**Kick-off: tracked teaching robot with arm**

Our dealers sell to schools and hobby clubs. They ask for one robot that teaches both driving and handling: a tracked robot car with a six-servo arm, gripper included. We expect to build 2,000 a year. The factory cost should stay near €180, which leaves room for the dealer's margin.

**What it must do**
- Pick up blocks of 0.1 kg, up to 45 mm wide, from the floor 80 mm ahead of the tracks with the hand pointing straight down. It must also hold such a block at full stretch for 20 s, while the class looks.
- Drive at 0.3 m/s on a level floor, and climb a 15° ramp with the arm folded.
- Follow the black line of our existing course mats, 20 mm wide. Notice obstacles, a hand clap and its own tilt.
- Obey the 2.4 GHz gamepad that dealers already stock, whose receiver has a 9-pin plug, and a phone over Bluetooth.

**Limits**
- The vehicle, arm aside, fits in 350 × 260 mm, so that two can pass on a mat.
- Mass: at most 2.2 kg, so that a ten-year-old can lift it.
- Supply: 7.4 V, for which the dealers have chargers. One hour of mixed use at an average of 15 W.
- Dry classrooms, 10 to 35 °C, on tables and floors.

**Safety and service**
- One switch cuts all power.
- A jammed gripper must not make the arm drop.
- No sheet edge that cuts a hand.
- Dealers repair these at the counter. Any servo, and the gripper as a whole, must come off with screwdrivers and spanners.

Processes and suppliers are open. Please show what each costly choice buys us, and say plainly where the robot will be weak.

## Design

## What a lesson asks of the robot

I size the drive for the limit of 2.2 kg. The ramp then asks 2.2 × 9.81 × sin 15° = 5.6 N.

The arm sets the harder case. From the shoulder to the grip point I need about 370 mm: 107 upper arm, 94 forearm, 171 hand. At full stretch the block alone asks 0.1 × 9.81 × 0.37 = 0.36 N m. With the arm's own weight I estimate 1.3 N m at the shoulder and 0.75 N m at the elbow.

## Four choices that shape it

| Question | Taken | Rejected, and why |
|---|---|---|
| Hull | Bent aluminium sheet | Moulded shell: an assumed €30,000 mould adds €15 a robot in the first year, 8% of the cost aim |
| Elbow drive | Servo in the elbow | Servo at the base with rods: saves 0.048 kg × 9.81 × 0.107 m = 0.05 N m of 1.3, and adds rods and pivots |
| Base turn | Servo inside a U-bracket, with a bearing below | Arm on the servo's horn alone: its short shaft takes all the tilting moment |
| Jaws | Parallelogram fingers | Simple jaws, 75 mm long: each stands 17° off the face of a 45 mm block, which slips out below a friction of 0.31 |

## Tracks and hull

The hull is 140 mm wide. Both gearmotors lie on one line across its rear, each driving a 17-tooth sprocket. At 150 rpm the track runs 17 × 9.1 mm × 150/60 = 0.39 m/s.

Five wheels a side turn on M6 screws that stand out from the side plate. Each nut is drawn to 1.6 N m, which clamps with 1.6/(0.2 × 0.006) = 1.3 kN. That puts about 27 MPa on the spacer's nose, so the spacer is glass-filled nylon. The front idler slides 5.5 mm in a slot to tension the track, without springs. It needs 0.8 kN at the motor's stall; that the clamp keeps this, despite the lock nut's drag and the nylon's creep, must be tested.

The stretched arm tips the robot about its front road wheels with 1.3 N m less 0.2, because the shoulder stands 36 mm behind them. An estimated 1.45 kg of hull holds this if its centre of mass lies 80 mm behind those wheels. Motors and battery therefore go behind the middle. With the sprockets they weigh about 0.36 kg, 110 mm behind it; the other 1.09 kg balances about 10 mm ahead of it. The centre of mass then lies 87 + (0.36 × 110 − 1.09 × 10)/1.45 = 107 mm behind the front wheels, which gives 1.45 × 9.81 × 0.107 = 1.52 N m against 1.1. A tipping test must confirm it.

## Each axis, need against supply

All six servos are 7.4 V bus types with 1.7 N m at stall. I count 0.6 N m as their lasting torque. A 1.0 N m servo would stall at full stretch.

| Axis | Needs, N m | Has, N m |
|---|---|---|
| Each track | 5.6/2 × 0.0248 = 0.07, plus friction | 0.3 rated, 0.9 stall |
| Base turn | 1.35 × sin 15° = 0.35, stretched sideways on the ramp | 0.6 / 1.7 |
| Shoulder | 1.3 stretched, about 0.8 in a floor pick, 0.2 folded | 0.6 / 1.7 |
| Elbow | 0.75 stretched, 0.5 folded | 0.6 / 1.7 |
| Wrist pitch | about 0.3 | 0.6 / 1.7 |
| Wrist roll | under 0.1 | 0.6 / 1.7 |
| Gripper | 2 × 1 N × 0.0305 m = 0.06 at a friction of 0.5 | 0.6 / 1.7 |

So the robot carries its block folded: forearm 60° up, hand level. Stretching is limited to 30 s. The controller takes at least 1 s for 90° of the shoulder, since a hard stop could lift the tracks.

The bearing under the base servo takes about 1.35 N m / 0.051 m = 26.5 N. If the whole stall torque enters a U-bracket through one leg, it twists the web with 3 × 1700/(22.5 × 2²) = 57 MPa in shear, about half of what the sheet bears.

## One bracket, four places

The U-bracket is 25 mm wide and 50 mm inside. Two, back to back, make the upper arm. A third is the forearm's fork, and the fourth turns round the base servo and carries the sonar. One shape at 8,000 a year keeps set-ups few, which serves the cost aim. One cradle shape likewise serves three servos.

## A hand that opens straight

The gripper servo turns a toothed crank, which meshes 1:1 with a second one 28.5 mm away. Crank and guide links are both 30.5 mm between pivots, so the fingers stay parallel. From the caps' touch at 5° to 78° the gap opens to 2 × 30.5 × (sin 78° − sin 5°) = 54 mm.

## Making the pieces

| Pieces | Material | Process, and what it asks |
|---|---|---|
| Hull panels, 1.5 mm; deck and sprocket plates, 2 mm | 5052-H32 | Laser; the panels are bent at a radius of one thickness, deck and sprockets stay flat |
| Arm brackets, palm, links, fingers | 5052-H32 | Laser, the brackets then bent; bearing and bush seats reamed |
| Toothed cranks, 2 mm | 6061-T6 | Laser; eyes reamed |
| Road wheels, 20,000 a year | Acetal | Moulded; even walls, draft |
| Axle spacers | PA6-GF30 | Moulded round a core pin |
| Sonar housing; finger caps | ABS; TPE | Moulded |
| Bushes, pivot sleeves | Brass | Turned |
| Sprocket hubs, lug spacers | 6061-T6 | Turned |

The side plates' edges are broken 0.3 mm on both faces on the mill; the other sheet pieces are tumbled. Servos, gearmotors, tracks, bearings, battery, sonar and radio modules are bought.

## Eyes, ears and current

Four reflective eyes hang under the nose, 11.4 mm above the floor; they work to 15 mm. The inner two are 15 mm apart, so the centres of both lie over a 20 mm line. The outer two, at 30 mm from the middle, see bends. At the foot of the ramp the eyes need about 30 × tan 15° = 8 mm.

The sonar pans with the arm. Sound and tilt boards stand at the deck's edges, and the gamepad receiver plugs in upright at the rear.

The servos hang on two rails, each with a resettable 3 A fuse: base to wrist pitch, and wrist roll with the gripper. If wrist pitch shared the gripper's fuse, a jam could let the hand sink at the wrist. So the hand's feed runs past that servo to the next. At full stretch, shoulder, elbow and wrist pitch together take 2.5 × (1.3/1.7)² + 2.5 × (0.75/1.7)² + 2.5 × (0.3/1.7)² = 2.0 A, and 2.5 × (1.3 + 0.75 + 0.3)/1.7 = 3.5 A as the arm starts to lift from there. A jammed hand can trip only its own fuse. Leads run in open loops at the joints, and pass the deck through grommets and sleeves.

## Building and repairing

1. Build each side plate with motor and sprocket; join both with chin plate, nose and rear panel.
2. Fit the wheels, then the tracks.
3. Build the arm on the deck from the base outward, with battery and controller.
4. Lower the deck onto the hull, fit four screws, connect the leads.

The gripper slides off whole once its lead is unplugged and its two cross bolts are out. Each servo is held by screws and plugged leads.

## Check against the brief

| Target | Verdict |
|---|---|
| 350 × 260 mm | Met: 311 × 230, idler fully forward |
| 2.2 kg | 1.8 kg by estimate, up to 2.1 by a tally of pieces; to be weighed |
| Floor pick 80 mm ahead | Met in reach: about 105 mm. The shoulder works above its lasting torque, 0.8 N m against 0.6; how long it may pick before a rest must be tested and set in the controller |
| 0.1 kg at full stretch, 20 s | Below stall, 1.3 N m of 1.7, but at twice the lasting torque; heating, a low battery and balance to be tested. If the shoulder fails, it needs a stronger servo or a spring |
| 45 mm blocks | Met: 54 mm |
| 0.3 m/s | 0.39 unloaded; to be tested under load |
| 15° ramp | Clearance suffices, 11.4 mm against 8; torque leaves 0.3 − 0.07 = 0.23 N m a track for friction. Grip needs a friction of tan 15° = 0.27, which bare nylon links may miss: to be tested, and rubber pads added if they slip |
| 20 mm line, obstacles, clap, tilt | Sensors fitted; to be tested on the mats |
| Gamepad, Bluetooth | Socket and module fitted; to be tested with gamepad and phone |
| 7.4 V; 1 h at 15 W | 7.4 V met, but whether the dealers' chargers suit a two-cell lithium-ion pack and its balancing plug must be asked; 7.4 × 2.2 = 16.3 Wh gives 65 min from a new, full pack; to be tested |
| Dry rooms, 10 to 35 °C | Dry use suits the unsealed servos; warm running to be tested |
| One switch | By design: a 10 A slide switch at the controller's left edge feeds everything, behind an 8 A fuse; to be tried |
| Jammed gripper | By design: shoulder, elbow and wrist pitch keep their own rail if the hand's fuse trips. The hand may then turn about its own length and lose its block, but it doesn't sink. With both tracks stalled too, 2.0 + 2.6 + 2 × 2.1 = 8.8 A overloads the shared 8 A fuse, so the controller must cut the tracks first. That the arm's 3 A fuse stands 2.0 A at full stretch, and 3.5 A as a lift starts, at 35 °C must be tested |
| Safe edges | Broken or tumbled; to be checked by hand |
| Counter repair | By design; to be tried. The screw under the base servo is reached with the deck lifted |
| €180 | Not costed; sheet hull, shared brackets and stock servos serve it, but prices for all pieces at 2,000 a year must be added up before release |

Weak spots that stay open:
- No joint has a brake, so the arm sinks when the switch is thrown. Stretched, with its block, it rests on a child's hand with 1.3/0.37 = 3.5 N below the grip, and with up to 1.3/0.107 = 12 N below the elbow; how fast shoulder and elbow sink must be tested before release. If they drop, they need brakes or springs; whether you allow any sinking is still to be asked.
- The tracks have no encoders, so straight driving relies on the line or the driver.
- The gripper hangs on the roll servo's horn alone; wear of that servo's shaft must be tested.

design.py (build123d, millimetres) builds the pieces and their assembly, and ends with product, the parts list, where each made piece names the folder of its shop programs. Its other words: bodies: what moves as one, the first standing still; joins: how the copies of a body hold; joints: a tree, each at 0 in the pose drawn; loops: pins that close a linkage; couples: gears, screws, belts and cables; rolls: how it runs on the floor; cables: drawn only; order: each copy with the way it comes from, and how far; show: about six seconds of the product at work; along: threaded on before the wire is fixed; yearly: how many are made in a year; spec: the ratings, loads, sizes and flows of such a product; drives: what moves each axis; tools: tool points with their payload; tolerances: datums, sizes and fits that matter, by piece. Part 1 of 3:

FILE: design.py
"""Tankbot: a tracked robot car with a six-servo arm. +x is rearward, -y its left side."""
from math import acos, asin, atan2, cos, degrees, hypot, pi, radians, sin, tan

from build123d import *


# ---- Threads and holes
M2, M3, M4, M6 = 2, 3, 4, 6
CLEAR_M2, CLEAR_M3, CLEAR_M4, CLEAR_M6 = 2.2, 3.4, 4.5, 6.4
PITCH = {2: 0.4, 3: 0.5, 4: 0.7, 6: 1}
SLOT, WASHER_T = 3.2, 0.5
CLINCH_HOLE, STUD_HOLE = 4.2, 3  # for an M3 self-clinching nut or standoff, and a stud

# ---- Hull
HULL_T = 1.5
EDGE_BREAK = 0.3  # on both faces of the side plates, round outline and windows; cut by their program and left undrawn
HULL_Y = 70
INNER_Y = HULL_Y - HULL_T
DECK_T, DECK_Z, DECK_FRONT, DECK_REAR, DECK_HALF = 2, 118, -18, 133, 68
LEDGE_Z, LEDGE_WIDE = DECK_Z - DECK_T, 17
DECK_SCREWS_X, DECK_SCREW_Y = (-7, 121), 59
HOOD_Z, HOOD_REAR, NOSE_X, NOSE_ANGLE = 90, -32, -94, 45
NOSE_HINGE, NOSE_SIDE, NOSE_TIP = 38, 33, 41
NOSE_SLOTS = ((11, 38), (19, 42), (27, 38))  # down the slope, half length
NOSE_SLOT_WIDE, NOSE_LAMP_D, NOSE_LAMP_Y = 4, 9, 52
HOOD_SCREWS_X, HOOD_SCREW_Z = (-68, -38), 82.5
NOSE_SCREW = (13, 9)  # down the slope, under it
HULL_FLANGE = 11
CHIN_Z, CHIN_FRONT, CHIN_REAR = 35, -108, -60
CHIN_SCREWS_X, CHIN_SCREW_Z = (-88, -68), 42
TAIL_TOP, TAIL_LEAN, TAIL_HIGH = (159, 79), 11, 35
TAIL_SCREWS, TAIL_SCREW_IN = (12, 24), 7.5

# ---- Running gear
TRACK_Y, TRACK_WIDE, LINK_PITCH, LINKS = 96, 38, 9, 71
KNUCKLE_R, CLEAT_TOP, SHOE_INSIDE = 2, 3, 1.5
PIN_D, PIN_LONG, PIN_FREE = 1.5, 37, 1.7
TAUT_PITCH = LINK_PITCH + (PIN_FREE - PIN_D) / 2  # under pull, with each pin against its eye
OWN_KNUCKLES, NEXT_KNUCKLES = ((5, 12.8), (16.2, 19)), ((-4.75, 4.75), (13.05, 15.95))
WINDOW_Y, WINDOW_WIDE = 9, 3.2
GUIDE_Y, GUIDE_T, GUIDE_HIGH = 6.3, 1.8, 6
WHEEL_D, WHEEL_WIDE, WHEEL_WALL = 37, 10, 2.5
BEARING_BORE, BEARING_D, BEARING_WIDE, BEARING_RING = 6, 19, 6, 10.2  # 626ZZ
WHEEL_SEAT, WHEEL_BEAD, WHEEL_BEAD_WIDE = 18.8, 18.4, 0.8  # the bearing is pressed in behind a bead
AXLE_Z = CLEAT_TOP + KNUCKLE_R + WHEEL_D / 2
WHEELBASE = 174
IDLER, ROLLER, SPROCKET = (-119.7, 58), (20, 75), (118, 59)
WHEELS = {"idler": IDLER, "front wheel": (-WHEELBASE / 2, AXLE_Z), "middle wheel": (0, AXLE_Z), "rear wheel": (WHEELBASE / 2, AXLE_Z), "top roller": ROLLER}
IDLER_TRAVEL = (-2.5, 3)  # from where a new track is taut; takes up one link's length
SPACER_D, SPACER_NOSE_D, AXLE_LONG = 12, 10, 40
BEARING_FLOOR = WHEEL_WIDE - WHEEL_BEAD_WIDE - BEARING_WIDE
SPACER_LONG = TRACK_Y - WHEEL_WIDE / 2 + BEARING_FLOOR - HULL_Y
SPROCKET_TEETH, SPROCKET_T, SPROCKET_TIP_R, SPROCKET_WINDOW_R = 17, 2, 27.5, 18.5
SPROCKET_R = TAUT_PITCH / 2 / sin(pi / SPROCKET_TEETH)
TOOTH_FLANK, TOOTH_FLANK_LONG = 25, 3.2  # degrees from the middle of the gap
INDEX_D, INDEX_R = 2, 19  # a pin through both plates brings their teeth into line
POST_R, POST_LONG = 13, 2 * WINDOW_Y - SPROCKET_T
HUB_AF, HUB_START, HUB_SCREW_AT, HUB_THREAD = 10, 73, 4, 9
HUB_DRILLED, HUB_CHAMFER = 12, 0.3
HUB_LONG = TRACK_Y + POST_LONG / 2 - HUB_START
MOTOR_D, MOTOR_HOLES, MOTOR_BOSS, MOTOR_SHAFT, MOTOR_FLAT, MOTOR_LONG = 25, 17, 7, 4, 1.5, 52  # 25 mm gearmotor face
SHAFT_LONG, SHAFT_CHAMFER = 12, 0.5
HUB_BORE_DEEP = INNER_Y + SHAFT_LONG - HUB_START  # its flat floor stops on the shaft's end, with the sprocket in line with the wheels
HUB_REAMED = HUB_BORE_DEEP - SHAFT_CHAMFER + 0.1

# ---- Servos: the standard 40 x 20 case with lugs, and the dual-shaft case
SERVO_LONG, SERVO_WIDE, SERVO_HIGH, SERVO_NOSE = 40, 20, 38, 10
LUG_Z, LUG_T, LUG_SPAN, LUG_HOLES, LUG_PAIR, LUG_HOLE_D = 27, 2.5, 54.5, 49.5, 10, 4.3
SERVO_MID = SERVO_LONG / 2 - SERVO_NOSE
HORN_FACE, HORN_D, HORN_T, HORN_HUB_D, HORN_HIGH, HORN_CIRCLE = 44.5, 20, 2.5, 9, 4.2, 14
SPLINE_D, SPLINE_TEETH = 5.9, 25
CASE_EDGE, LUG_RIB = 0.7, (1.4, 5.5, 4)  # the rib between each pair of lug holes: thick, long, high
DUAL_LONG, DUAL_WIDE, DUAL_HALF, DUAL_NOSE, DUAL_MOUNT = 43, 22, 19, 11.5, 22
PLUG_LONG, PLUG_WIDE, PLUG_IN, PLUG_OUT, PLUG_PITCH = 7.8, 3.9, 5.6, 2.2, 2.5  # Molex 5264, 3 poles
SOCKET_Z, SOCKET_X = 9, 4

# ---- Arm
ARM_T, BRACKET_WIDE, FORK_INSIDE, FORK_LONG = 2, 25, 50, 53.5
FORK_HOLES, PATTERN_BORE, LEAD_IN = (20.5, 38), 8, 0.3
HORN_FLOAT = 0.5  # the free horn slides so far each way on its boss: pushed home it lets the fork over, and its screws draw it out to the leg
HOLDER_PLAY = 0.3  # a holder is so much wider inside than its servo
HOLDER_HALF = DUAL_HALF + HOLDER_PLAY / 2
CRADLE_GAP, CRADLE_SIDE, CRADLE_HALF, CRADLE_TOP, CRADLE_PATTERN_Z = 2.6, 14.5, 29, 33, 16
BASE_AXIS, BASE_HALF, BASE_TOP, BASE_FOOT = (-40, 3.5), 39, 163, 20
BASE_SCREWS, BASE_HOLE_Y, BASE_HOLES_Z = ((-10, 7), (14, 18)), 34, (143, 154)
CRADLE_HOLE_X, CRADLE_HOLES_Z, CRADLE_WINDOW_D, CRADLE_WINDOW_Z = 24.8, (6, 15), 6, 6.5
GROMMET_X, GROMMET_Y, GROMMET_HOLE, GROMMET_BORE, GROMMET_D = -5, 25, 14, 10, 18
LEAD_SLOT_WIDE, MOTOR_SLOT_X, BATTERY_SLOT_X = 4.5, 60, 108
PIVOT_BORE, PIVOT_RING, PIVOT_D, PIVOT_SEAT, PIVOT_WIDE, PIVOT_FLANGE = 5, 5.8, 8, 7.99, 2.5, 0.6  # MF85ZZ
SLEEVE_LONG, SLEEVE_PLAY, SLEEVE_NOSE = 4, 0.03, 0.6  # the bearing floats on a sleeve, whose nose enters the clinch nut's hole
BASE_SERVO_Z = 135
SHOULDER_AHEAD, SHOULDER_Z = 10.5, 200
TURRET_TOP = BASE_SERVO_Z + HORN_FACE + ARM_T
ELBOW_HOLDER_LONG = 40.5
UPPER_ARM, FOREARM = 2 * FORK_LONG, FORK_LONG + ELBOW_HOLDER_LONG
SONAR_Z, SONAR_WIDE, SONAR_HIGH, SONAR_DEEP, SONAR_HOOD, SONAR_WALL = 137.5, 51, 25, 25, 6, 1.5
EYE_D, EYE_Y, SONAR_BOSS = 16, 12.5, (21.5, 8.5)

# ---- Gripper
GEAR_MODULE, GEAR_TEETH, GEAR_BACKLASH = 1.5, 19, 0.25
GEAR_X, GEAR_Y = 30.5, GEAR_MODULE * GEAR_TEETH / 2
CRANK_LONG, CRANK_WIDE = 30.5, 10.5
GUIDE_PIVOT, GUIDE_WIDE, GUIDE_EYE = (51, 5), 4.5, 8
PALM_HALF, PALM_STANDOFF, PIVOT_SPACER, PIVOT_PLAY = 33, 10, 3, 0.2
PALM_ROOT, PALM_HOLE_X, PALM_HOLE_D = 3.2, 16, 6
CLEAT_T, CLEAT_HALF, CLEAT_LONG, CLEAT_BOLT, CLEAT_NOTCH = 1.5, 9.5, 12.5, (8.5, 5.5), 6.2
FINGER_T, FINGER_NECK, CAP_AT, CAP_ANGLE = 5, 5, 20, 12
CAP_LONG, CAP_DEEP, CAP_WIDE = 18, 14.5, 10.5
CAP_GRIP, BARB_AT, BARB_HIGH = 0.4, 5, 0.5
PIVOT_HOLE, PALM_WINDOW = 3.2, 18  # the window clears the tips of the horn's screws
# The bushes are pressed into palm and fingers beforehand, and stand out as the journals of cranks and links; each pivot screw is drawn tight on its bush
BUSH_EYE, BUSH_PLAY, BUSH_PRESS, BUSH_BORE, BUSH_CHAMFER, COLLAR_D = 4.5, 0.05, 0.04, 3.1, 0.2, 7
JOURNAL_LONG = ARM_T + PIVOT_PLAY
SPIGOT_SEAT, SPIGOT_LONG, SPIGOT_SLOT, SPIGOT_TRAVEL = 4.2, 1.8, 4.3, 0.4
STUD_LONG = 15

# ---- Electronics; places on a board are given from its middle
BOARD_T, BOARD_HOLE, BOARD_POST = 1.6, 3.2, 8
CONTROLLER_AT, CONTROLLER_SIZE = (49.5, 1), (83, 64)
CONTROLLER_HOLES = [(x, y) for x in (-24.5, 29.5) for y in (-27.5, 27.5)]
PORTS = {"left motor": (-35, -27.3), "right motor": (-35, 27.3), "battery": (19, 27.3), "servos": (-37.5, -12.5), "hand": (8.6, 28), "sonar": (-37.5, -1), "line": (-37.5, 12.5), "sound": (4, -27), "tilt": (-12, 28.5)}
TERMINAL_PITCH, HEADER_PITCH, HEADER_HIGH = 5, 2.54, 11
PROCESSOR_AT, PROCESSOR_SIZE, PROCESSOR_ROWS = (-1.5, -8.5), (53, 18.5), 6 * HEADER_PITCH
PROCESSOR_KEY = 13  # this unused pin is left off and its socket plugged, so that the module goes in only with pin 1 at the front left
RADIO_PINS, RADIO_SIZE = (-20, 17.5), (34, 16)
RECEIVER_AT, RECEIVER_SIZE, RECEIVER_SOCKET, RECEIVER_PITCH = (38, -1.5), (11, 43, 34), 23, 4
SENSOR_SIZE, SENSOR_AT = (51, 19), (28, 55)
SENSOR_HOLES = [(x, y) for x in (-13, 3) for y in (-4, 4)]
SENSOR_SOCKET, MICROPHONE, MICROPHONE_D, MICROPHONE_HIGH = (-19, 0), (19.8, 0), 9.7, 6.7
LINE_POST_X, LINE_POST_Y, LINE_POST, LINE_BAR, LINE_STEM = -97.5, 8, 15, (-23, -10, 34.5), (12, 13)
LINE_HOLES = [(x, y) for x in (0, -8) for y in (-LINE_POST_Y, LINE_POST_Y)]
LINE_EYES, LINE_SOCKET = [(-16.5, y) for y in (-30, -7.5, 7.5, 30)], (6.2, 0)
EYE_PEG, EYE_PEGS = 2.5, 3.8  # the holes for a TCRT5000's two clips
LINE_EYE, TILT_CHIP = (10.2, 5.8, 7), (3, 3, 1)
SWITCH_AT, SWITCH_SIZE, SWITCH_KNOB = (18, -25.5), (15, 10, 8.5), 4
BATTERY, BATTERY_PAD = (68, 37, 19), (32, 68, 5.5)  # the pack lies across the hull, on foam that covers both cells and is squeezed from 8; the deck above it is flush
BATTERY_X = BATTERY_SLOT_X - (LEAD_SLOT_WIDE + BATTERY[1]) / 2
BATTERY_TIES_Y, STRAP_WIDE, STRAP_T, STRAP_HEAD = (-13, 21), 3.6, 1.2, (5.5, 6, 4)

# ---- The pose
YAW, SHOULDER_ANGLE, FOREARM_ANGLE, HAND_ANGLE, ROLL, CRANK_ANGLE = -2.5, 50, 35, 13.5, 10, 64

BOTTOM = (Align.CENTER, Align.CENTER, Align.MIN)
TOP = (Align.CENTER, Align.CENTER, Align.MAX)
SIDES = {"left": -1, "right": 1}


def polar(radius, angle, centre=(0, 0)):
    return centre[0] + radius * cos(radians(angle)), centre[1] + radius * sin(radians(angle))


def outline(corners):
    """A face through corners (x, y), or (x, y, r) where the corner is rounded."""
    runs = []
    for k, corner in enumerate(corners):
        here, before, after = (Vector(*c[:2]) for c in (corner, corners[k - 1], corners[(k + 1) % len(corners)]))
        if len(corner) == 2:
            runs.append([here])
            continue
        a, b = (before - here).normalized(), (after - here).normalized()
        half, r = acos(a.dot(b)) / 2, corner[2]
        runs.append([here + a * r / tan(half), here + (a + b).normalized() * (r / sin(half) - r), here + b * r / tan(half)])
    return arcs_and_lines(runs)


def arcs_and_lines(runs):
    """A face through single points and three-point arcs, joined by straight lines."""
    runs, edges = [[Vector(p) for p in run] for run in runs], []
    for run, following in zip(runs, runs[1:] + runs[:1]):
        if len(run) == 3:
            edges.append(Edge.make_three_point_arc(*run))
        if (following[0] - run[-1]).length > 1e-6:
            edges.append(Edge.make_line(run[-1], following[0]))
    face = Face(Wire(edges))
    return face if face.normal_at().Z > 0 else -face


def both_sides(corners):
    """Corners on the +y side, and their mirror images."""
    return corners + [(c[0], -c[1], *c[2:]) for c in reversed(corners) if c[1]]


def slot(a, b, wide):
    way = degrees(atan2(b[1] - a[1], b[0] - a[0]))
    return arcs_and_lines([[polar(wide / 2, way + turn + k, end) for k in (-90, 0, 90)] for end, turn in ((b, 0), (a, 180))])


def disc(d, at=(0, 0)):
    return Face(Wire.make_circle(d / 2, Plane((*at, 0))))


def ring_of(count, start=0, centre=(0, 0), d=HORN_CIRCLE):
    return [polar(d / 2, start + 360 / count * k, centre) for k in range(count)]


def horn_pattern(centre=(0, 0), start=0, screw=CLEAR_M3, bore=PATTERN_BORE):
    """The brackets' standard pattern: a bore, four screw holes and four small ones on the horn's circle."""
    return [disc(bore, centre), *(disc(screw, p) for p in ring_of(4, start, centre)), *(disc(CLEAR_M2, p) for p in ring_of(4, start + 45, centre))]


def bend(sheet, a, b, angle, t):
    """Adds a bend of radius t along the edge a to b of a sheet that lies to its left, upward for a positive angle.
    Gives the flange's plane: x along the bend from its middle, y away from it."""
    along = (Vector(b) - Vector(a)).normalized()
    middle = (Vector(a) + Vector(b)) / 2
    edge = sheet.location * Plane(middle, x_dir=-along, z_dir=(0, 0, 1)).location
    half, centre = (Vector(b) - Vector(a)).length / 2, 2 * t if angle > 0 else -t
    section = Face(Wire.make_polygon([(-half, 0, 0), (half, 0, 0), (half, 0, t), (-half, 0, t)]))
    revolve(section.moved(edge), Axis((0, 0, centre), (1 if angle > 0 else -1, 0, 0)).located(edge), abs(angle))
    return Plane(edge * Pos(0, 0, centre) * Rot(angle, 0, 0) * Pos(0, 0, -centre))


def tab(half, high, r=3):
    return outline([(-half, 0), (half, 0), (half, high, r), (-half, high, r)])


def on_slope(down, under=0):
    """A place on the nose, in x and z."""
    return polar(under, NOSE_ANGLE - 90, polar(down, NOSE_ANGLE + 180, (NOSE_X, HOOD_Z)))


def on_tail(down, inward=0):
    """A place on the rear panel, in x and z."""
    return polar(inward, TAIL_LEAN + 180, polar(down, TAIL_LEAN - 90, TAIL_TOP))


PANEL_SCREWS = [*((x, HOOD_SCREW_Z) for x in HOOD_SCREWS_X), on_slope(*NOSE_SCREW), *((x, CHIN_SCREW_Z) for x in CHIN_SCREWS_X)]
TAIL_BOLTS = [on_tail(down, TAIL_SCREW_IN) for down in TAIL_SCREWS]


# ---- Hull pieces
def side_plate(side):
    """Drawn as seen from the left, x rearward and y up; the outer face lies at z = 0."""
    top, lobe = LEDGE_Z - 2 * HULL_T, AXLE_Z - 12
    sheet = Plane.XY.offset(0 if side > 0 else -HULL_T)
    with BuildPart() as plate:
        with BuildSketch(sheet):
            add(outline([(DECK_FRONT + 1, top), (DECK_FRONT + 1, 110, 1), (-9, 110, 1.5), (-34, HOOD_Z - 0.5, 4), (-92, HOOD_Z - 0.5, 4), (-114, 68, 3), (-129, 68, 10),
                         (-129, 52, 10), (-92, lobe - 1, 12), (-62, 25, 20), (-26, 25, 20), (0, lobe, 15), (26, 24, 20), (47, 25, 20), (WHEELBASE / 2, lobe, 20),
                         (*on_tail(TAIL_HIGH + 3), 5), (*TAIL_TOP, 3), (101, 95, 2), (110, 102, 4), (135.5, 102, 5), (135.5, top, 5), (DECK_REAR - 3, top)]))
            add(outline([(-15, 93, 1), (8, 93, 3), (27, 104, 1.5), (22, 108.5, 2), (1, 108.5, 3)]), mode=Mode.SUBTRACT)
            add([outline([(-45, 50, 3), (2, 50, 3), (2, 61, 3), (-50, 61, 3)]), outline([(38, 49, 3), (75, 49, 3), (80, 60, 3), (38, 60, 3)])], mode=Mode.SUBTRACT)
            add([disc(CLEAR_M6, p) for p in WHEELS.values() if p != IDLER], mode=Mode.SUBTRACT)
            add(slot(*((IDLER[0] + x, IDLER[1]) for x in IDLER_TRAVEL), CLEAR_M6), mode=Mode.SUBTRACT)
            add([disc(CLEAR_M3, p) for p in (*PANEL_SCREWS, *TAIL_BOLTS, (130, 107), *ring_of(2, 0, SPROCKET, MOTOR_HOLES))], mode=Mode.SUBTRACT)
            add(disc(MOTOR_BOSS + 0.3, SPROCKET), mode=Mode.SUBTRACT)
        extrude(amount=HULL_T)
        front, rear = DECK_FRONT + 1, DECK_REAR - 3
        middle = (front + rear) / 2
        with BuildSketch(bend(sheet, (rear, top), (front, top), 90 * side, HULL_T)):
            add(tab((rear - front) / 2, LEDGE_WIDE))
            row = HULL_Y - 2 * HULL_T - DECK_SCREW_Y
            add([disc(CLINCH_HOLE, (x - middle, row)) for x in DECK_SCREWS_X], mode=Mode.SUBTRACT)
            add(slot((8 - middle, row), (48 - middle, row), 7.5), mode=Mode.SUBTRACT)  # room for the sensor's nuts
            add(slot((64 - middle, row), (108 - middle, row), SLOT), mode=Mode.SUBTRACT)
        extrude(amount=HULL_T)
    return plate.part


def make_left_side_plate():
    return side_plate(-1)


def make_right_side_plate():
    return side_plate(1)


def make_nose_panel():
    """The front deck and the slotted nose; the deck's top lies at z = 0."""
    flat, setback = INNER_Y - 2 * HULL_T, 2 * HULL_T * tan(radians(NOSE_ANGLE / 2))
    fold, corner = NOSE_X + setback, NOSE_X + 3.5
    sheet = Plane.XY.offset(-HULL_T)
    with BuildPart() as panel:
        with BuildSketch(sheet):
            add(outline(both_sides([(HOOD_REAR, flat), (corner, flat), (corner, flat - 2), (fold + 0.8, flat - 6), (fold + 0.8, NOSE_HINGE), (fold, NOSE_HINGE)])))
            for way in (-1, 1):
                add([slot((x, 9 * way), (x, 54 * way), SLOT) for x in (-44.5, -77.5)], mode=Mode.SUBTRACT)
                add(slot((-87, 28 * way), (-87, 57 * way), SLOT - 0.4), mode=Mode.SUBTRACT)
            add(slot((-87, -19), (-87, 19), SLOT - 0.4), mode=Mode.SUBTRACT)
        extrude(amount=HULL_T)
        start, end = 7, NOSE_SIDE
        slope = bend(sheet, (fold, NOSE_HINGE), (fold, -NOSE_HINGE), -NOSE_ANGLE, HULL_T)
        with BuildSketch(slope):
            half = [(NOSE_HINGE, 0), (NOSE_HINGE, 3.5, 1), (flat - 3, 3.5, 1), (flat - 3, start - setback), (flat, start - setback), (flat, end - setback), (38, end + 1 - setback, 60)]
            add(outline([*half, (0, NOSE_TIP + 1 - setback, 60), *((-c[0], *c[1:]) for c in reversed(half))]))
            add([slot((-y, down - setback), (y, down - setback), NOSE_SLOT_WIDE) for down, y in NOSE_SLOTS], mode=Mode.SUBTRACT)
            add([disc(NOSE_LAMP_D, (y, NOSE_SLOTS[1][0] - setback)) for y in (-NOSE_LAMP_Y, NOSE_LAMP_Y)], mode=Mode.SUBTRACT)
        extrude(amount=HULL_T)
        for way in (-1, 1):
            ends = [(HOOD_REAR, flat * way), (corner, flat * way)][::way]
            with BuildSketch(bend(sheet, *ends, -90, HULL_T)):
                add(outline([(-way * (HOOD_REAR - corner) / 2, 0), (way * (HOOD_REAR - corner) / 2, 0), (way * (HOOD_REAR - corner) / 2, HULL_FLANGE, 2), (-way * ((HOOD_REAR - corner) / 2 - 7), HULL_FLANGE, 2)]))
                add([disc(CLINCH_HOLE, (way * (x - (HOOD_REAR + corner) / 2), HOOD_Z - HOOD_SCREW_Z - 2 * HULL_T)) for x in HOOD_SCREWS_X], mode=Mode.SUBTRACT)
            extrude(amount=HULL_T)
            ends = [(flat * way, start - setback), (flat * way, end - setback)][::way]
            with BuildSketch(bend(slope, *ends, -90, HULL_T)):
                half = (end - start) / 2
                add(outline([(-way * half, 0), (way * half, 0), (way * half, HULL_FLANGE, 2), (way * (half - 14), HULL_FLANGE, 3), (-way * half, 3, 2)]))
                add(disc(CLINCH_HOLE, (way * ((start + end) / 2 - NOSE_SCREW[0]), NOSE_SCREW[1] - 2 * HULL_T)), mode=Mode.SUBTRACT)
            extrude(amount=HULL_T)
    return panel.part


def make_chin_plate():
    """The cross plate under the nose, which carries the line sensor."""
    flat = INNER_Y - 2 * HULL_T
    with BuildPart() as plate:
        with BuildSketch():
            add(outline(both_sides([(CHIN_REAR, flat), (CHIN_FRONT, flat)])))
            add(slot((LINE_POST_X, -LINE_POST_Y - 8), (LINE_POST_X, LINE_POST_Y + 8), SLOT), mode=Mode.SUBTRACT)
            for way in (-1, 1):
                add([slot((x, 26 * way), (x, 55 * way), SLOT) for x in (LINE_POST_X, -72)], mode=Mode.SUBTRACT)
        extrude(amount=HULL_T)
        for way in (-1, 1):
            with BuildSketch(bend(Plane.XY, *[(CHIN_REAR, flat * way), (CHIN_FRONT, flat * way)][::way], 90, HULL_T)):
                add(tab((CHIN_REAR - CHIN_FRONT) / 2, HULL_FLANGE - 2))
                add([disc(CLINCH_HOLE, (way * (x - (CHIN_REAR + CHIN_FRONT) / 2), CHIN_SCREW_Z - CHIN_Z - 2 * HULL_T)) for x in CHIN_SCREWS_X], mode=Mode.SUBTRACT)
            extrude(amount=HULL_T)
    return plate.part


def make_rear_panel():
    """x runs down the panel from its top edge; the outer face lies at z = 0."""
    flat = INNER_Y - 2 * HULL_T
    with BuildPart() as panel:
        with BuildSketch():
            add(outline(both_sides([(TAIL_HIGH, flat), (1, flat)])))
            add([slot((x, -45), (x, 45), NOSE_SLOT_WIDE) for x in (9, 18, 27)], mode=Mode.SUBTRACT)
        extrude(amount=HULL_T)
        for way in (-1, 1):
            with BuildSketch(bend(Plane.XY, *[(TAIL_HIGH, flat * way), (1, flat * way)][::way], 90, HULL_T)):
                add(tab((TAIL_HIGH - 1) / 2, HULL_FLANGE - 1))
                add([disc(CLEAR_M3, (way * (x - (TAIL_HIGH + 1) / 2), TAIL_SCREW_IN - 2 * HULL_T)) for x in TAIL_SCREWS], mode=Mode.SUBTRACT)
            extrude(amount=HULL_T)
    return panel.part


def make_upper_deck():
    with BuildPart() as deck:
        with BuildSketch():
            add(outline(both_sides([(DECK_REAR, DECK_HALF, 3), (DECK_FRONT, DECK_HALF, 3)])))
            for way in (-1, 1):
                add([disc(CLEAR_M3, (x, y * way)) for x, y in (*((x, DECK_SCREW_Y) for x in DECK_SCREWS_X), *BASE_SCREWS)], mode=Mode.SUBTRACT)
                add([slot((a, y * way), (b, y * way), SLOT) for a, b, y in ((4, 51, DECK_SCREW_Y), (64, 108, DECK_SCREW_Y), (72, 89, 51), (68, 81, 35.5), (89, 99, 35.5))], mode=Mode.SUBTRACT)
                add([slot((x, a * way), (x, b * way), wide) for x, a, b, wide in ((MOTOR_SLOT_X, 27, 40, LEAD_SLOT_WIDE), (-9, 43, 49, 4), (4, 43, 49, 5))], mode=Mode.SUBTRACT)
                add(disc(GROMMET_HOLE, (GROMMET_X, GROMMET_Y * way)), mode=Mode.SUBTRACT)
            add(slot((BATTERY_SLOT_X, -41), (BATTERY_SLOT_X, 41), LEAD_SLOT_WIDE), mode=Mode.SUBTRACT)
            front = 2 * BATTERY_X - BATTERY_SLOT_X
            add([slot((front, y - STRAP_WIDE / 2), (front, y + STRAP_WIDE / 2), LEAD_SLOT_WIDE) for y in BATTERY_TIES_Y], mode=Mode.SUBTRACT)  # for the battery's ties, under the controller
            add([disc(CLINCH_HOLE, (CONTROLLER_AT[0] + x, CONTROLLER_AT[1] + y)) for x, y in CONTROLLER_HOLES], mode=Mode.SUBTRACT)
        extrude(amount=DECK_T)
    return deck.part


# ---- Running gear
def track_link():
    """Its own pin lies on the y axis and the next link's at x = LINK_PITCH; +z is the ground side."""
    clear, half = KNUCKLE_R + 0.25, TRACK_WIDE / 2
    middle = LINK_PITCH / 2
    with BuildPart() as link:
        with BuildSketch(Plane.XZ):
            add(outline([(clear, -SHOE_INSIDE), (LINK_PITCH - clear, -SHOE_INSIDE), (LINK_PITCH - clear, 1.5), (middle + 1.1, 1.5), (middle + 0.8, CLEAT_TOP), (middle - 0.8, CLEAT_TOP), (middle - 1.1, 1.5), (clear, 1.5)]))
        extrude(amount=half, both=True)
        for x, spans in ((0, OWN_KNUCKLES), (LINK_PITCH, NEXT_KNUCKLES)):
            for low, high in {span for a, b in spans for span in ((a, b), (-b, -a))}:
                with BuildSketch(Plane.XZ.offset(-high)):
                    with Locations((x, 0)):
                        Circle(KNUCKLE_R)
                    with Locations((x + (1.5 if x == 0 else -1.5), 0)):
                        Rectangle(3, 2 * SHOE_INSIDE)
                    if x:
                        add(disc(PIN_FREE, (x, 0)), mode=Mode.SUBTRACT)
                extrude(amount=high - low)
        Cylinder(PIN_D / 2, PIN_LONG, rotation=(90, 0, 0))
        with BuildSketch(Plane.XY.offset(-SHOE_INSIDE)):
            with Locations((middle, GUIDE_Y), (middle, -GUIDE_Y)):
                Rectangle(LINK_PITCH - 2 * clear, GUIDE_T)
        extrude(amount=SHOE_INSIDE - GUIDE_HIGH, taper=4)
        for y in (-WINDOW_Y, WINDOW_Y):  # the sprocket's teeth reach through, and bear on the knuckle
            with BuildSketch(Plane.XZ.offset(y)):
                Rectangle(LINK_PITCH - 1.4, 10, align=(Align.MIN, Align.CENTER))
                Circle(KNUCKLE_R, mode=Mode.SUBTRACT)
            extrude(amount=WINDOW_WIDE / 2, both=True, mode=Mode.SUBTRACT)
    return link.part


def make_track():
    """The closed chain of links, about its middle plane."""
    link, pins = track_link(), track_pins()
    return Compound([Plane((a.X, 0, a.Y), x_dir=(b.X - a.X, 0, b.Y - a.Y), z_dir=(b.Y - a.Y, 0, a.X - b.X)) * link for a, b in zip(pins, pins[1:] + pins[:1])])


def make_road_wheel():
    """z = 0 is the outer face, and z runs toward the hull."""
    r, draft = WHEEL_D / 2, WHEEL_WIDE * tan(radians(0.8))
    floor, hub, rim = WHEEL_WIDE - BEARING_FLOOR, BEARING_D / 2 + WHEEL_WALL, r - WHEEL_WALL
    with BuildPart() as wheel:
        with BuildSketch(Plane.XZ):
            bead = [(WHEEL_SEAT / 2, WHEEL_BEAD_WIDE + 0.15), (WHEEL_BEAD / 2, WHEEL_BEAD_WIDE - 0.05), (WHEEL_BEAD / 2, WHEEL_BEAD_WIDE - 0.25), (BEARING_D / 2 + 0.1, 0)]
            add(outline([(r, 0), (r - draft, WHEEL_WIDE, 0.5), (9.6, WHEEL_WIDE), (9.5, floor + 2), (8.35, floor + 2), (8.3, floor), (WHEEL_SEAT / 2, floor), *bead]))
        revolve(axis=Axis.Z)
        with BuildSketch(Plane.YX.offset(-WHEEL_WIDE)):  # cored from the hull's side
            Circle(rim)
            Circle(hub, mode=Mode.SUBTRACT)
            with PolarLocations(rim - 2, 6, start_angle=30):
                Rectangle(10, 1.3, mode=Mode.SUBTRACT)
        extrude(amount=WHEEL_WIDE - WHEEL_WALL, taper=1, mode=Mode.SUBTRACT)
    return wheel.part


def make_axle_spacer():
    bore, nose = CLEAR_M6 / 2 - 0.1, SPACER_LONG - 1.5
    with BuildPart() as spacer:
        with BuildSketch(Plane.XZ):
            add(outline([(bore + 0.25, 0), (SPACER_D / 2 + 0.15, 0), (SPACER_D / 2 - 0.15, nose), (SPACER_NOSE_D / 2, SPACER_LONG), (bore, SPACER_LONG)]))
        revolve(axis=Axis.Z)
    return spacer.part


def sprocket_window():
    """A segment between the three-cornered hub and the rim, with round ends."""
    chord, tip = 10, 1.6
    angle = degrees(acos((chord + tip) / (SPROCKET_WINDOW_R - tip)))
    centre = polar(SPROCKET_WINDOW_R - tip, angle)
    end = [polar(tip, turn, centre) for turn in (angle, (angle + 180) / 2, 180)]
    return arcs_and_lines([[polar(SPROCKET_WINDOW_R, turn) for turn in (-angle, 0, angle)], end, [(x, -y) for x, y in reversed(end)]])


def sprocket_plate(centre):
    step, seat = 360 / SPROCKET_TEETH, KNUCKLE_R + 0.2
    root = lambda at, way: polar(seat, at + way * (90 + TOOTH_FLANK), polar(SPROCKET_R, at))
    crest = lambda at, way: polar(TOOTH_FLANK_LONG, at + way * TOOTH_FLANK, root(at, way))
    with BuildPart() as plate:
        with BuildSketch():
            runs = []
            for at in ((k + 0.5) * step for k in range(SPROCKET_TEETH)):
                runs += [[root(at, -1), polar(SPROCKET_R - seat, at), root(at, 1)], [crest(at, 1), polar(SPROCKET_TIP_R, at + step / 2), crest(at + step, -1)]]
            add(arcs_and_lines(runs))
            for at in (180, 300, 60):
                add(Rot(0, 0, at) * sprocket_window(), mode=Mode.SUBTRACT)
            add([disc(CLEAR_M3, p) for p in ring_of(3, d=2 * POST_R)], mode=Mode.SUBTRACT)
            add([centre, disc(INDEX_D, (INDEX_R, 0))], mode=Mode.SUBTRACT)
        extrude(amount=SPROCKET_T)
    return plate.part


def make_outer_sprocket():
    return sprocket_plate(disc(CLEAR_M4))


def make_inner_sprocket():
    return sprocket_plate(outline(ring_of(6, 30, d=(HUB_AF + 0.2) / cos(pi / 6))))  # keyed on the hub's hexagon


def drilled(d, core, deep, core_deep, flat=False):
    """Half the section of a chamfered blind hole that is reamed or tapped, from its mouth to the drill's point or its flat floor."""
    return [(d / 2 + HUB_CHAMFER, 0), (d / 2, HUB_CHAMFER), (d / 2, deep), (core / 2, deep), (core / 2, core_deep), (0, core_deep + (0 if flat else core / 2 / tan(radians(59))))]


def make_sprocket_hub():
    with BuildPart() as hub:
        with BuildSketch():
            RegularPolygon(HUB_AF / 2, 6, major_radius=False)
        extrude(amount=HUB_LONG)
        with BuildSketch(Plane.XZ):
            r = HUB_AF / 2
            tapped = [(x, HUB_LONG - z) for x, z in drilled(M4, M4 - PITCH[M4], HUB_THREAD, HUB_DRILLED)]
            add(outline([*reversed(drilled(MOTOR_SHAFT, MOTOR_SHAFT - 0.2, HUB_REAMED, HUB_BORE_DEEP, flat=True)), (r - 0.2, 0), (r + 1, 1.2), (r + 1, HUB_LONG - 1.2), (r - 0.2, HUB_LONG), *tapped]))
        revolve(axis=Axis.Z, mode=Mode.INTERSECT)
        with Locations(Plane((0, 0, HUB_SCREW_AT), z_dir=(0, 1, 0))):
            Cylinder(M3 / 2, HUB_AF, align=BOTTOM, mode=Mode.SUBTRACT)
    return hub.part


def make_gearmotor():
    """The gearbox's face lies at z = 0, the can below it."""
    with BuildPart() as motor:
        with BuildSketch(Plane.XZ):
            r, boss = MOTOR_D / 2, MOTOR_BOSS / 2
            add(outline([(0, -4), (MOTOR_SHAFT / 2 + 0.02, -4), (MOTOR_SHAFT / 2 + 0.02, 2.5), (boss, 2.5), (boss, 0), (r, 0, 0.5), (r, -21), (r - 0.3, -21), (r - 0.3, -MOTOR_LONG, 1), (3.2, -MOTOR_LONG), (3.2, -MOTOR_LONG - 1), (0, -MOTOR_LONG - 1)]))
        revolve(axis=Axis.Z)
        with Locations(*ring_of(2, d=MOTOR_HOLES)):
            Cylinder(M3 / 2, 6, align=TOP, mode=Mode.SUBTRACT)
        with Locations((0, 8.5, -MOTOR_LONG), (0, -8.5, -MOTOR_LONG)):
            Box(2, 0.5, 3.5, align=TOP)
    return motor.part


def make_gearmotor_shaft():
    with BuildPart() as shaft:
        with Locations((0, 0, -4)):
            Cylinder(MOTOR_SHAFT / 2 - 0.015, SHAFT_LONG + 4, align=BOTTOM)
        chamfer(shaft.edges().sort_by(Axis.Z)[-1], SHAFT_CHAMFER)
        with Locations((MOTOR_FLAT + 1, 0, 4)):
            Box(2, MOTOR_SHAFT, 9, align=BOTTOM, mode=Mode.SUBTRACT)
    return shaft.part


def make_bearing_outer():
    with BuildPart() as ring:
        with BuildSketch(Plane.XZ):
            r, bore, w = BEARING_D / 2, BEARING_RING / 2 + 0.05, BEARING_WIDE
            add(outline([(bore, 0.4), (8, 0.4), (8, 0), (r, 0, 0.3), (r, w, 0.3), (8, w), (8, w - 0.4), (bore, w - 0.4)]))
        revolve(axis=Axis.Z)
    return ring.part


# ---- Standard parts
def tube(outer, bore, long):
    with BuildPart() as part:
        Cylinder(outer / 2, long, align=BOTTOM)
        Cylinder(bore / 2, long, align=BOTTOM, mode=Mode.SUBTRACT)
    return part.part


def hex_post(af, bore, long):
    with BuildPart() as post:
        with BuildSketch():
            RegularPolygon(af / 2, 6, major_radius=False)
            Circle(bore / 2, mode=Mode.SUBTRACT)
        extrude(amount=long)
    return post.part


def pan_screw(d, long):
    """ISO 7045, with its cross recess."""
    head, high = {2: (4, 1.6), 3: (5.6, 2.4), 4: (8, 3.1), 6: (12, 4.6)}[d]
    with BuildPart() as screw:
        with BuildSketch(Plane.XZ):
            add(arcs_and_lines([[(0, -long)], [(0.39 * d, -long)], [(d / 2, 0.12 * d - long)], [(d / 2, 0)], [(head / 2, 0)], [(head / 2, 0.42 * high), (0.43 * head, 0.76 * high), (0.27 * head, high)], [(0, high)]]))
        revolve(axis=Axis.Z)
        for plane in (Plane.XZ, Plane.YZ):
            with BuildSketch(plane):
                Polygon((-0.26 * head, high), (-0.08 * head, 0.35 * high), (0.08 * head, 0.35 * high), (0.26 * head, high), align=None)
            extrude(amount=0.06 * head, both=True, mode=Mode.SUBTRACT)
    return screw.part


def lock_nut(d):
    """ISO 10511, with its nylon ring."""
    af, high, whole = {3: (5.5, 2.4, 4), 4: (7, 3.2, 5), 6: (10, 5.2, 7)}[d]
    with BuildPart() as part:
        with BuildSketch():
            RegularPolygon(af / 2, 6, major_radius=False)
        extrude(amount=high)
        with Locations((0, 0, high)):
            Cone(0.47 * af, 0.4 * af, whole - high, align=BOTTOM)
        Cylinder(d / 2, whole, align=BOTTOM, mode=Mode.SUBTRACT)
    return part.part


def make_plain_nut():
    """ISO 4032, M3."""
    return hex_post(5.5, M3, 2.4)


def make_clinch_nut():
    with BuildPart() as part:
        Cylinder(6.3 / 2, 1.5, align=BOTTOM)
        Cylinder(CLINCH_HOLE / 2, 0.9, align=TOP)
        Cylinder(M3 / 2, 4, mode=Mode.SUBTRACT)
    return part.part


def make_clinch_stud():
    """Its head lies flush in the sheet's far face, at z = 0."""
    with BuildPart() as stud:
        Cylinder(M3 / 2, STUD_LONG, align=BOTTOM)
        chamfer(stud.edges().sort_by(Axis.Z)[-1], 0.35)
    return stud.part


def make_set_screw():
    with BuildPart() as screw:
        Cylinder(M3 / 2, 4, align=TOP)
        chamfer(screw.edges().sort_by(Axis.Z)[0], 0.35)
        with BuildSketch():
            RegularPolygon(0.75, 6, major_radius=False)
        extrude(amount=-1.5, mode=Mode.SUBTRACT)
    return screw.part


# ---- The track's path
def track_pins():
    """The pins of one track, from the rear of the sprocket over the top, evenly spaced along the taut loop."""
    r = WHEEL_D / 2 + KNUCKLE_R
    rounds = [(SPROCKET, SPROCKET_R), (ROLLER, r), (IDLER, r), (WHEELS["front wheel"], r), (WHEELS["rear wheel"], r)]
    leave = [degrees(atan2(b[1] - a[1], b[0] - a[0]) - acos((ra - rb) / hypot(b[0] - a[0], b[1] - a[1]))) % 360 for (a, ra), (b, rb) in zip(rounds, rounds[1:] + rounds[:1])]
    spans = []
    for k, (centre, radius) in enumerate(rounds):
        start = leave[k - 1] if k else 0
        following = rounds[(k + 1) % len(rounds)]
        a, b = polar(radius, leave[k], centre), polar(following[1], leave[k], following[0])
        spans += [(radius * radians(leave[k] - start), lambda f, c=centre, r=radius, s=start, e=leave[k]: polar(r, s + f * (e - s), c)),
                  (hypot(b[0] - a[0], b[1] - a[1]), lambda f, a=a, b=b: (a[0] + f * (b[0] - a[0]), a[1] + f * (b[1] - a[1])))]
    spans.append((SPROCKET_R * radians(360 - leave[-1]), lambda f: polar(SPROCKET_R, leave[-1] + f * (360 - leave[-1]), SPROCKET)))
    whole = sum(long for long, _ in spans)

    def point(run):
        run %= whole
        for long, place in spans:
            if run <= long:
                break
            run -= long
        return Vector(place(run / long))

    def walk(pitch):
        runs = [SPROCKET_R * pi / SPROCKET_TEETH]  # a tooth points rearward
        for _ in range(LINKS):
            run = runs[-1] + pitch
            for _ in range(4):
                run += pitch - (point(run) - point(runs[-1])).length
            runs.append(run)
        return runs

    pitch = TAUT_PITCH
    for _ in range(5):
        first, *_, last = walk(pitch)
        pitch *= whole / (last - first)
    return [point(run) for run in walk(pitch)[:-1]]


def make_axle_screw():
    with BuildPart() as screw:
        with BuildSketch(Plane.XZ):
            add(arcs_and_lines([[(0, -AXLE_LONG)], [(2.4, -AXLE_LONG)], [(M6 / 2, 0.6 - AXLE_LONG)], [(M6 / 2, 0)], [(5.25, 0)], [(5.25, 0.8), (3.9, 2.5), (2, 3.3)], [(0, 3.3)]]))
        revolve(axis=Axis.Z)
        for plane in (Plane.XZ, Plane.YZ):
            with BuildSketch(plane):
                Polygon((-3.4, 3.4), (-0.9, 0.4), (0.9, 0.4), (3.4, 3.4), align=None)
            extrude(amount=0.65, both=True, mode=Mode.SUBTRACT)
    return screw.part


def make_tapping_screw():
    with BuildPart() as screw:
        with BuildSketch(Plane.XZ):
            add(outline([(0, -9.5), (0.2, -9.5), (1.1, -7.7), (1.1, 0), (2.1, 0), (2.1, 1.8, 0.9), (0, 1.8)]))
        revolve(axis=Axis.Z)
    return screw.part


# ---- Servos. The lug servo stands on z = 0 with its output on the z axis; the dual-shaft servo is centred on z = 0.
def socket_places(z, half, nose):
    """The bus sockets in the case's end and in its two sides; z points out of the case."""
    return {"end": Plane((-nose, 0, z), x_dir=(0, 1, 0), z_dir=(-1, 0, 0)).location,
            **{name: Plane((SOCKET_X, half * way, z), x_dir=(1, 0, 0), z_dir=(0, way, 0)).location for name, way in (("front", 1), ("back", -1))}}


LUG_SOCKETS = socket_places(SOCKET_Z, SERVO_WIDE / 2, SERVO_NOSE)
DUAL_SOCKETS = socket_places(SOCKET_Z - DUAL_HALF, DUAL_WIDE / 2, DUAL_NOSE)
LUG_SCREWS = [(SERVO_MID + x, y) for x in (-LUG_HOLES / 2, LUG_HOLES / 2) for y in (-LUG_PAIR / 2, LUG_PAIR / 2)]
DUAL_SCREWS = ring_of(4, 180, (DUAL_MOUNT, 0))
OUTPUT_START, OUTPUT_END, BOSS_TOP = 33, HORN_FACE - 1, HORN_FACE - HORN_HIGH - 0.3
DUAL_DROP = HORN_FACE - FORK_INSIDE / 2
REAR_BOSS_D, REAR_BOSS = 6, FORK_INSIDE / 2 - WASHER_T  # the free horn turns on it


def case_details(middle, long, wide, seams, sockets):
    """Cuts the seams of a three-part case, and its sockets."""
    for z in seams:
        extrude(Pos(middle, 0, z) * (Face.make_rect(long + 1, wide + 1) - outline(both_sides([(long / 2 - 0.25, wide / 2 - 0.25, 1.3), (0.25 - long / 2, wide / 2 - 0.25, 1.3)]))), 0.3, mode=Mode.SUBTRACT)
    for place in sockets.values():
        extrude(place * Face.make_rect(PLUG_LONG, PLUG_WIDE), -PLUG_IN, mode=Mode.SUBTRACT)


def case_screws():
    """Cuts the sunk, cross-recessed heads of a case's screws into its bottom."""
    Cylinder(1.9, 0.5, align=BOTTOM, mode=Mode.SUBTRACT)
    for turn in (0, 90):
        Box(2.2, 0.5, 1.3, rotation=(0, 0, turn), align=BOTTOM, mode=Mode.SUBTRACT)

def make_lug_servo():
    with BuildPart() as case:
        with BuildSketch():
            with Locations((SERVO_MID, 0)):
                RectangleRounded(SERVO_LONG, SERVO_WIDE, 1.5)
        extrude(amount=SERVO_HIGH)
        chamfer(case.edges().group_by(Axis.Z)[0], CASE_EDGE)
        with BuildSketch(Plane.XZ):
            add([outline([(17, SERVO_HIGH), (19, SERVO_HIGH - 2), (28, SERVO_HIGH - 2), (30, SERVO_HIGH - 4), (31, SERVO_HIGH)]), outline([(-10, SERVO_HIGH - 2), (-8.5, SERVO_HIGH), (-11, SERVO_HIGH)])])
        extrude(amount=SERVO_WIDE, both=True, mode=Mode.SUBTRACT)
        with BuildSketch(Plane.XY.offset(LUG_Z)):
            with Locations((SERVO_MID, 0)):
                RectangleRounded(LUG_SPAN, SERVO_WIDE - 1, 2)
            with Locations(*LUG_SCREWS):
                Circle(LUG_HOLE_D / 2, mode=Mode.SUBTRACT)
            with Locations((SERVO_MID, 0)), GridLocations(LUG_SPAN, LUG_PAIR, 2, 2):
                Rectangle(3, 2.4, mode=Mode.SUBTRACT)
        extrude(amount=LUG_T)
        with BuildSketch(Plane.XZ):
            thick, long, high = LUG_RIB
            for way in (-1, 1):
                end = SERVO_MID + way * SERVO_LONG / 2
                add(outline([(end, LUG_Z + LUG_T), (end + way * long, LUG_Z + LUG_T), (end, LUG_Z + LUG_T + high)]))
        extrude(amount=thick / 2, both=True)
        with Locations((0, 0, SERVO_HIGH)):
            Cylinder(6.5, BOSS_TOP - SERVO_HIGH, align=BOTTOM)
        with Locations((0, 0, OUTPUT_START)):
            Cylinder(SPLINE_D / 2 + 0.1, 10, align=BOTTOM, mode=Mode.SUBTRACT)
        with Locations((SERVO_MID, 0)), GridLocations(SERVO_LONG - 6, SERVO_WIDE - 6, 2, 2):
            case_screws()
        case_details(SERVO_MID, SERVO_LONG, SERVO_WIDE, (5, 23), LUG_SOCKETS)
    return case.part


def make_dual_servo():
    middle = DUAL_LONG / 2 - DUAL_NOSE
    with BuildPart() as case:
        with BuildSketch():
            with Locations((middle, 0)):
                RectangleRounded(DUAL_LONG, DUAL_WIDE, 1.5)
        extrude(amount=DUAL_HALF, both=True)
        chamfer(case.edges().filter_by(Plane.XY).filter_by(lambda e: abs(e.center().Z) > 1), CASE_EDGE)
        Cylinder(6.5, BOSS_TOP - DUAL_DROP, align=BOTTOM)
        Cylinder(REAR_BOSS_D / 2, REAR_BOSS, align=TOP)
        with Locations((0, 0, OUTPUT_START - DUAL_DROP)):
            Cylinder(SPLINE_D / 2 + 0.1, 10, align=BOTTOM, mode=Mode.SUBTRACT)
        with Locations((0, 0, -REAR_BOSS)):
            Cylinder(M3 / 2, 7.5, align=BOTTOM, mode=Mode.SUBTRACT)
        with Locations(*((*p, z) for p in DUAL_SCREWS for z in (-DUAL_HALF, DUAL_HALF))):
            Cylinder(M2 / 2, 11, mode=Mode.SUBTRACT)
        with Locations((middle, 0, -DUAL_HALF)), GridLocations(DUAL_LONG - 6, DUAL_WIDE - 6, 2, 2):
            case_screws()
        case_details(middle, DUAL_LONG, DUAL_WIDE, (-14.5, 7), DUAL_SOCKETS)
    return case.part


def spline():
    """The standard 25-tooth servo spline."""
    return outline([polar(SPLINE_D / 2 - 0.25 * (k % 2), 180 / SPLINE_TEETH * k) for k in range(2 * SPLINE_TEETH)])


def make_servo_output():
    with BuildPart() as output:
        with Locations((0, 0, OUTPUT_START)):
            Cylinder(SPLINE_D / 2 + 0.05, BOSS_TOP - OUTPUT_START, align=BOTTOM)
        extrude(Pos(0, 0, BOSS_TOP) * spline(), OUTPUT_END - BOSS_TOP)
        with Locations((0, 0, OUTPUT_END)):
            Cylinder(M3 / 2, 7, align=TOP, mode=Mode.SUBTRACT)
    return output.part


def horn_blank(hub):
    """Adds a disc horn whose face lies at z = 0."""
    with BuildSketch(Plane.XZ) as section:
        add(outline([(0, 0), (HORN_D / 2, 0, 0.4), (HORN_D / 2, -HORN_T), (HORN_HUB_D / 2, -HORN_T), (HORN_HUB_D / 2, -hub), (0, -hub)]))
    revolve(section.sketch, Axis.Z)
    for p in ring_of(4):
        extrude(disc(M3, p), -HORN_T, mode=Mode.SUBTRACT)


def make_driven_horn():
    with BuildPart() as horn:
        horn_blank(HORN_HIGH)
        extrude(Pos(0, 0, OUTPUT_END - HORN_FACE) * spline(), -HORN_HIGH, mode=Mode.SUBTRACT)
        Cylinder(1.6, 4, mode=Mode.SUBTRACT)
    return horn.part


def make_free_horn():
    with BuildPart() as horn:
        horn_blank(FORK_INSIDE / 2 - DUAL_HALF - HORN_FLOAT)
        Cylinder(REAR_BOSS_D / 2 + 0.05, 20, mode=Mode.SUBTRACT)
        Cylinder(3.7, WASHER_T + HORN_FLOAT, align=TOP, mode=Mode.SUBTRACT)
    return horn.part


def make_servo_plug():
    with BuildPart() as plug:
        with Locations((0, 0, -PLUG_IN)):
            Box(PLUG_LONG + 0.05, PLUG_WIDE + 0.05, PLUG_IN + PLUG_OUT, align=BOTTOM)
        with Locations((0, 0, PLUG_OUT)):
            Box(PLUG_LONG + 1, PLUG_WIDE + 0.4, 0.8, align=TOP)
            with GridLocations(PLUG_PITCH, 0, 3, 1):
                Box(1.8, 2.2, 1.5, align=TOP, mode=Mode.SUBTRACT)
    return plug.part


def make_pivot_outer():
    """MF85ZZ; z = 0 is the leg's outer face."""
    with BuildPart() as ring:
        with BuildSketch(Plane.XZ):
            r, bore, low = PIVOT_D / 2, PIVOT_RING / 2 + 0.05, PIVOT_FLANGE - PIVOT_WIDE
            add(outline([(bore, low + 0.2), (3.6, low + 0.2), (3.6, low), (r - 0.15, low), (r, low + 0.15), (r, 0), (4.6, 0), (4.6, PIVOT_FLANGE), (3.6, PIVOT_FLANGE), (3.6, PIVOT_FLANGE - 0.2), (bore, PIVOT_FLANGE - 0.2)]))
        revolve(axis=Axis.Z)
    return ring.part


# ---- Arm brackets
FORK_WEB, HOLDER_WEB = (Plane((x, 0, 0), x_dir=(0, 1, 0), z_dir=(-1, 0, 0)) for x in (FORK_LONG, ELBOW_HOLDER_LONG))
CRADLE_WALL = Plane((0, -CRADLE_SIDE - ARM_T, 0), x_dir=(-1, 0, 0), z_dir=(0, 1, 0))


def make_fork():
    """The long U-bracket: its joint on the z axis, its web at x = FORK_LONG."""
    half, flat, reach = BRACKET_WIDE / 2, FORK_INSIDE / 2 - ARM_T, FORK_LONG - 2 * ARM_T
    with BuildPart() as fork:
        with BuildSketch(FORK_WEB):
            Rectangle(BRACKET_WIDE, 2 * flat)
            add([*horn_pattern(), disc(2.5, (0, 17.5)), disc(2.5, (0, -17.5))], mode=Mode.SUBTRACT)
        extrude(amount=ARM_T)
        for way in (-1, 1):
            with BuildSketch(bend(FORK_WEB, (half * way, flat * way), (-half * way, flat * way), 90, ARM_T)):
                add(arcs_and_lines([[(-half, 0)], [(half, 0)], [polar(half, angle, (0, reach)) for angle in (0, 90, 180)]]))
                add([*horn_pattern((0, reach), bore=PIVOT_SEAT), *(disc(2.6, (0, reach - x)) for x in FORK_HOLES)], mode=Mode.SUBTRACT)
            extrude(amount=ARM_T)
        mouths = fork.edges().filter_by(GeomType.CIRCLE).filter_by(lambda e: abs(2 * e.radius - PIVOT_SEAT) < 0.001).group_by(Axis.Z)
        chamfer(mouths[0] + mouths[-1], LEAD_IN)
    return fork.part


def make_servo_cradle():
    """The multi-purpose bracket, about the middle of its servo's bottom: a wall at -y, a floor, and two ears for the lugs."""
    low, ear_root, ear_in = -CRADLE_GAP + ARM_T, LUG_Z - 2 * ARM_T, SERVO_LONG / 2 + 0.5
    reach, floor, middle = CRADLE_SIDE - ARM_T, SERVO_LONG / 2 + 1, ear_in - ARM_T
    with BuildPart() as cradle:
        with BuildSketch(CRADLE_WALL):
            half = [(floor, low), (floor, low + 1.5, 0.7), (CRADLE_HALF, low + 1.5, 3), (CRADLE_HALF, ear_root), (ear_in, ear_root), (ear_in, ear_root - 2.5, 0.95), (middle, ear_root - 2.5, 0.95), (middle, CRADLE_TOP, 4)]
            add(outline([*half, *((-c[0], *c[1:]) for c in reversed(half))]))
            add(disc(CRADLE_WINDOW_D, (0, CRADLE_WINDOW_Z)), mode=Mode.SUBTRACT)
            for way in (-1, 1):
                centre = (SERVO_MID * way, CRADLE_PATTERN_Z)
                add([disc(PATTERN_BORE - 1, centre), *(disc(CLEAR_M3, p) for p in ring_of(4, 45, centre)), *(disc(CLEAR_M2, polar(HORN_CIRCLE / 2, a, centre)) for a in (90, 270, 90 + 90 * way))], mode=Mode.SUBTRACT)
                add([disc(CLEAR_M3, (way * CRADLE_HOLE_X, z)) for z in CRADLE_HOLES_Z], mode=Mode.SUBTRACT)
        extrude(amount=ARM_T)
        with BuildSketch(bend(CRADLE_WALL, (-floor, low), (floor, low), 90, ARM_T)):
            add(tab(floor, reach + SERVO_WIDE / 2 + 1, 5))
            for way in (-1, 1):
                add([disc(CLINCH_HOLE, (SERVO_MID * way, reach)), *(disc(CLEAR_M3, p) for p in ring_of(4, 45, (SERVO_MID * way, reach)))], mode=Mode.SUBTRACT)
        extrude(amount=ARM_T)
        for way in (-1, 1):
            with BuildSketch(bend(CRADLE_WALL, *[(CRADLE_HALF * way, ear_root), (ear_in * way, ear_root)][::way], 90, ARM_T)):
                add(tab((CRADLE_HALF - ear_in) / 2, reach + SERVO_WIDE / 2 - 0.5, 2.5))
                add([disc(4.2, (0, reach + y)) for y in (-LUG_PAIR / 2, LUG_PAIR / 2)], mode=Mode.SUBTRACT)
            extrude(amount=ARM_T)
    return cradle.part


BASE_WALL_X = BASE_AXIS[0] + CRADLE_SIDE + ARM_T
LEAD_TIE_Y, LEAD_TIE_Z = BASE_AXIS[1] - SERVO_MID - CRADLE_HOLE_X, BASE_SERVO_Z + CRADLE_HOLES_Z[0]
CRADLE_BOLTS = [(way * (SERVO_MID + HORN_CIRCLE / 2 * cos(pi / 4)), up * HORN_CIRCLE / 2 * sin(pi / 4)) for way in (-1, 1) for up in (-1, 1)]


def make_base_bracket():
    """Its foot lies on z = 0, in the hull's x and y."""
    root = BASE_WALL_X + 2 * ARM_T
    with BuildPart() as bracket:
        with BuildSketch():
            add(outline(both_sides([(BASE_FOOT, BASE_HALF, 3), (root, BASE_HALF)])))
            add([disc(CLINCH_HOLE, p) for p in both_sides(list(BASE_SCREWS))], mode=Mode.SUBTRACT)
            add([disc(GROMMET_D + 1, p) for p in both_sides([(GROMMET_X, GROMMET_Y)])], mode=Mode.SUBTRACT)
        extrude(amount=ARM_T)
        with BuildSketch(bend(Plane.XY, (root, BASE_HALF), (root, -BASE_HALF), 90, ARM_T)):
            rise = DECK_Z + 2 * ARM_T
            add(tab(BASE_HALF, BASE_TOP - rise, 2))
            add([disc(CLEAR_M3, (BASE_AXIS[1] - SERVO_MID + y, BASE_SERVO_Z + CRADLE_PATTERN_Z + z - rise)) for y, z in CRADLE_BOLTS], mode=Mode.SUBTRACT)
            add([disc(CLEAR_M3, (BASE_HOLE_Y, z - rise)) for z in BASE_HOLES_Z], mode=Mode.SUBTRACT)
            add(disc(PATTERN_BORE - 1, (BASE_AXIS[1], BASE_SERVO_Z + CRADLE_PATTERN_Z - rise)), mode=Mode.SUBTRACT)
            add([disc(CLEAR_M3, (LEAD_TIE_Y, BASE_SERVO_Z + z - rise)) for z in CRADLE_HOLES_Z], mode=Mode.SUBTRACT)  # in line with the cradle's, for the lead's tie
        extrude(amount=ARM_T)
    return bracket.part


def make_shoulder_holder():
    """A channel under the shoulder servo; the origin is on the yaw axis, x rearward."""
    flat, front, rear = HOLDER_HALF - ARM_T, -DUAL_NOSE - 0.5, DUAL_LONG - DUAL_NOSE + 1
    rise, middle = SHOULDER_Z - TURRET_TOP - 2 * ARM_T, (front + rear) / 2
    with BuildPart() as holder:
        with BuildSketch():
            add(outline(both_sides([(rear - SHOULDER_AHEAD, flat), (front - SHOULDER_AHEAD, flat)])))
            add(horn_pattern(), mode=Mode.SUBTRACT)
        extrude(amount=ARM_T)
        for way in (-1, 1):
            place = lambda x, y: (way * (x - middle), y + rise)
            with BuildSketch(bend(Plane.XY, *[(rear - SHOULDER_AHEAD, flat * way), (front - SHOULDER_AHEAD, flat * way)][::way], 90, ARM_T)):
                add(outline([place(front, -rise), place(rear, -rise), (*place(rear, 3.5), 3), (*place(11.3, 3.5), 3), (*place(11.3, -9.5), 4), (*place(front, -9.5), 2)]))
                add([disc(CLEAR_M2, place(*polar(HORN_CIRCLE / 2, angle, (DUAL_MOUNT, 0)))) for angle in (180, 225, 270, 315, 0)], mode=Mode.SUBTRACT)
            extrude(amount=ARM_T)
    return holder.part


def make_elbow_holder():
    """A short U round the elbow servo's tail, in the servo's coordinates."""
    half, flat, reach = BRACKET_WIDE / 2 - 0.5, HOLDER_HALF - ARM_T, ELBOW_HOLDER_LONG - 2 * ARM_T
    with BuildPart() as holder:
        with BuildSketch(HOLDER_WEB):
            Rectangle(2 * half, 2 * flat)
            add(horn_pattern(), mode=Mode.SUBTRACT)
        extrude(amount=ARM_T)
        for way in (-1, 1):
            with BuildSketch(bend(HOLDER_WEB, (half * way, flat * way), (-half * way, flat * way), 90, ARM_T)):
                add(tab(half, reach - 12.5, 6))
                centre = (0, reach - DUAL_MOUNT)
                add([disc(PATTERN_BORE, centre), *(disc(CLEAR_M2, polar(HORN_CIRCLE / 2, angle, centre)) for angle in (0, 180, 270))], mode=Mode.SUBTRACT)
            extrude(amount=ARM_T)
    return holder.part


# ---- Ultrasonic sensor: z forward, y up, about the middle of its back
TURRET_MID = TURRET_TOP - ARM_T - FORK_INSIDE / 2
SONAR_SCREWS = [(x * SONAR_BOSS[0], y * SONAR_BOSS[1]) for x in (-1, 1) for y in (-1, 1)]
SONAR_BOLTS = [polar(HORN_CIRCLE / 2, angle, (0, TURRET_MID - SONAR_Z)) for angle in (0, 90, 180)]
SONAR_NOTCH = [(-3.2, 0), (3.2, 0), (2.8, 4.5), (-2.8, 4.5)]  # the lead's way out
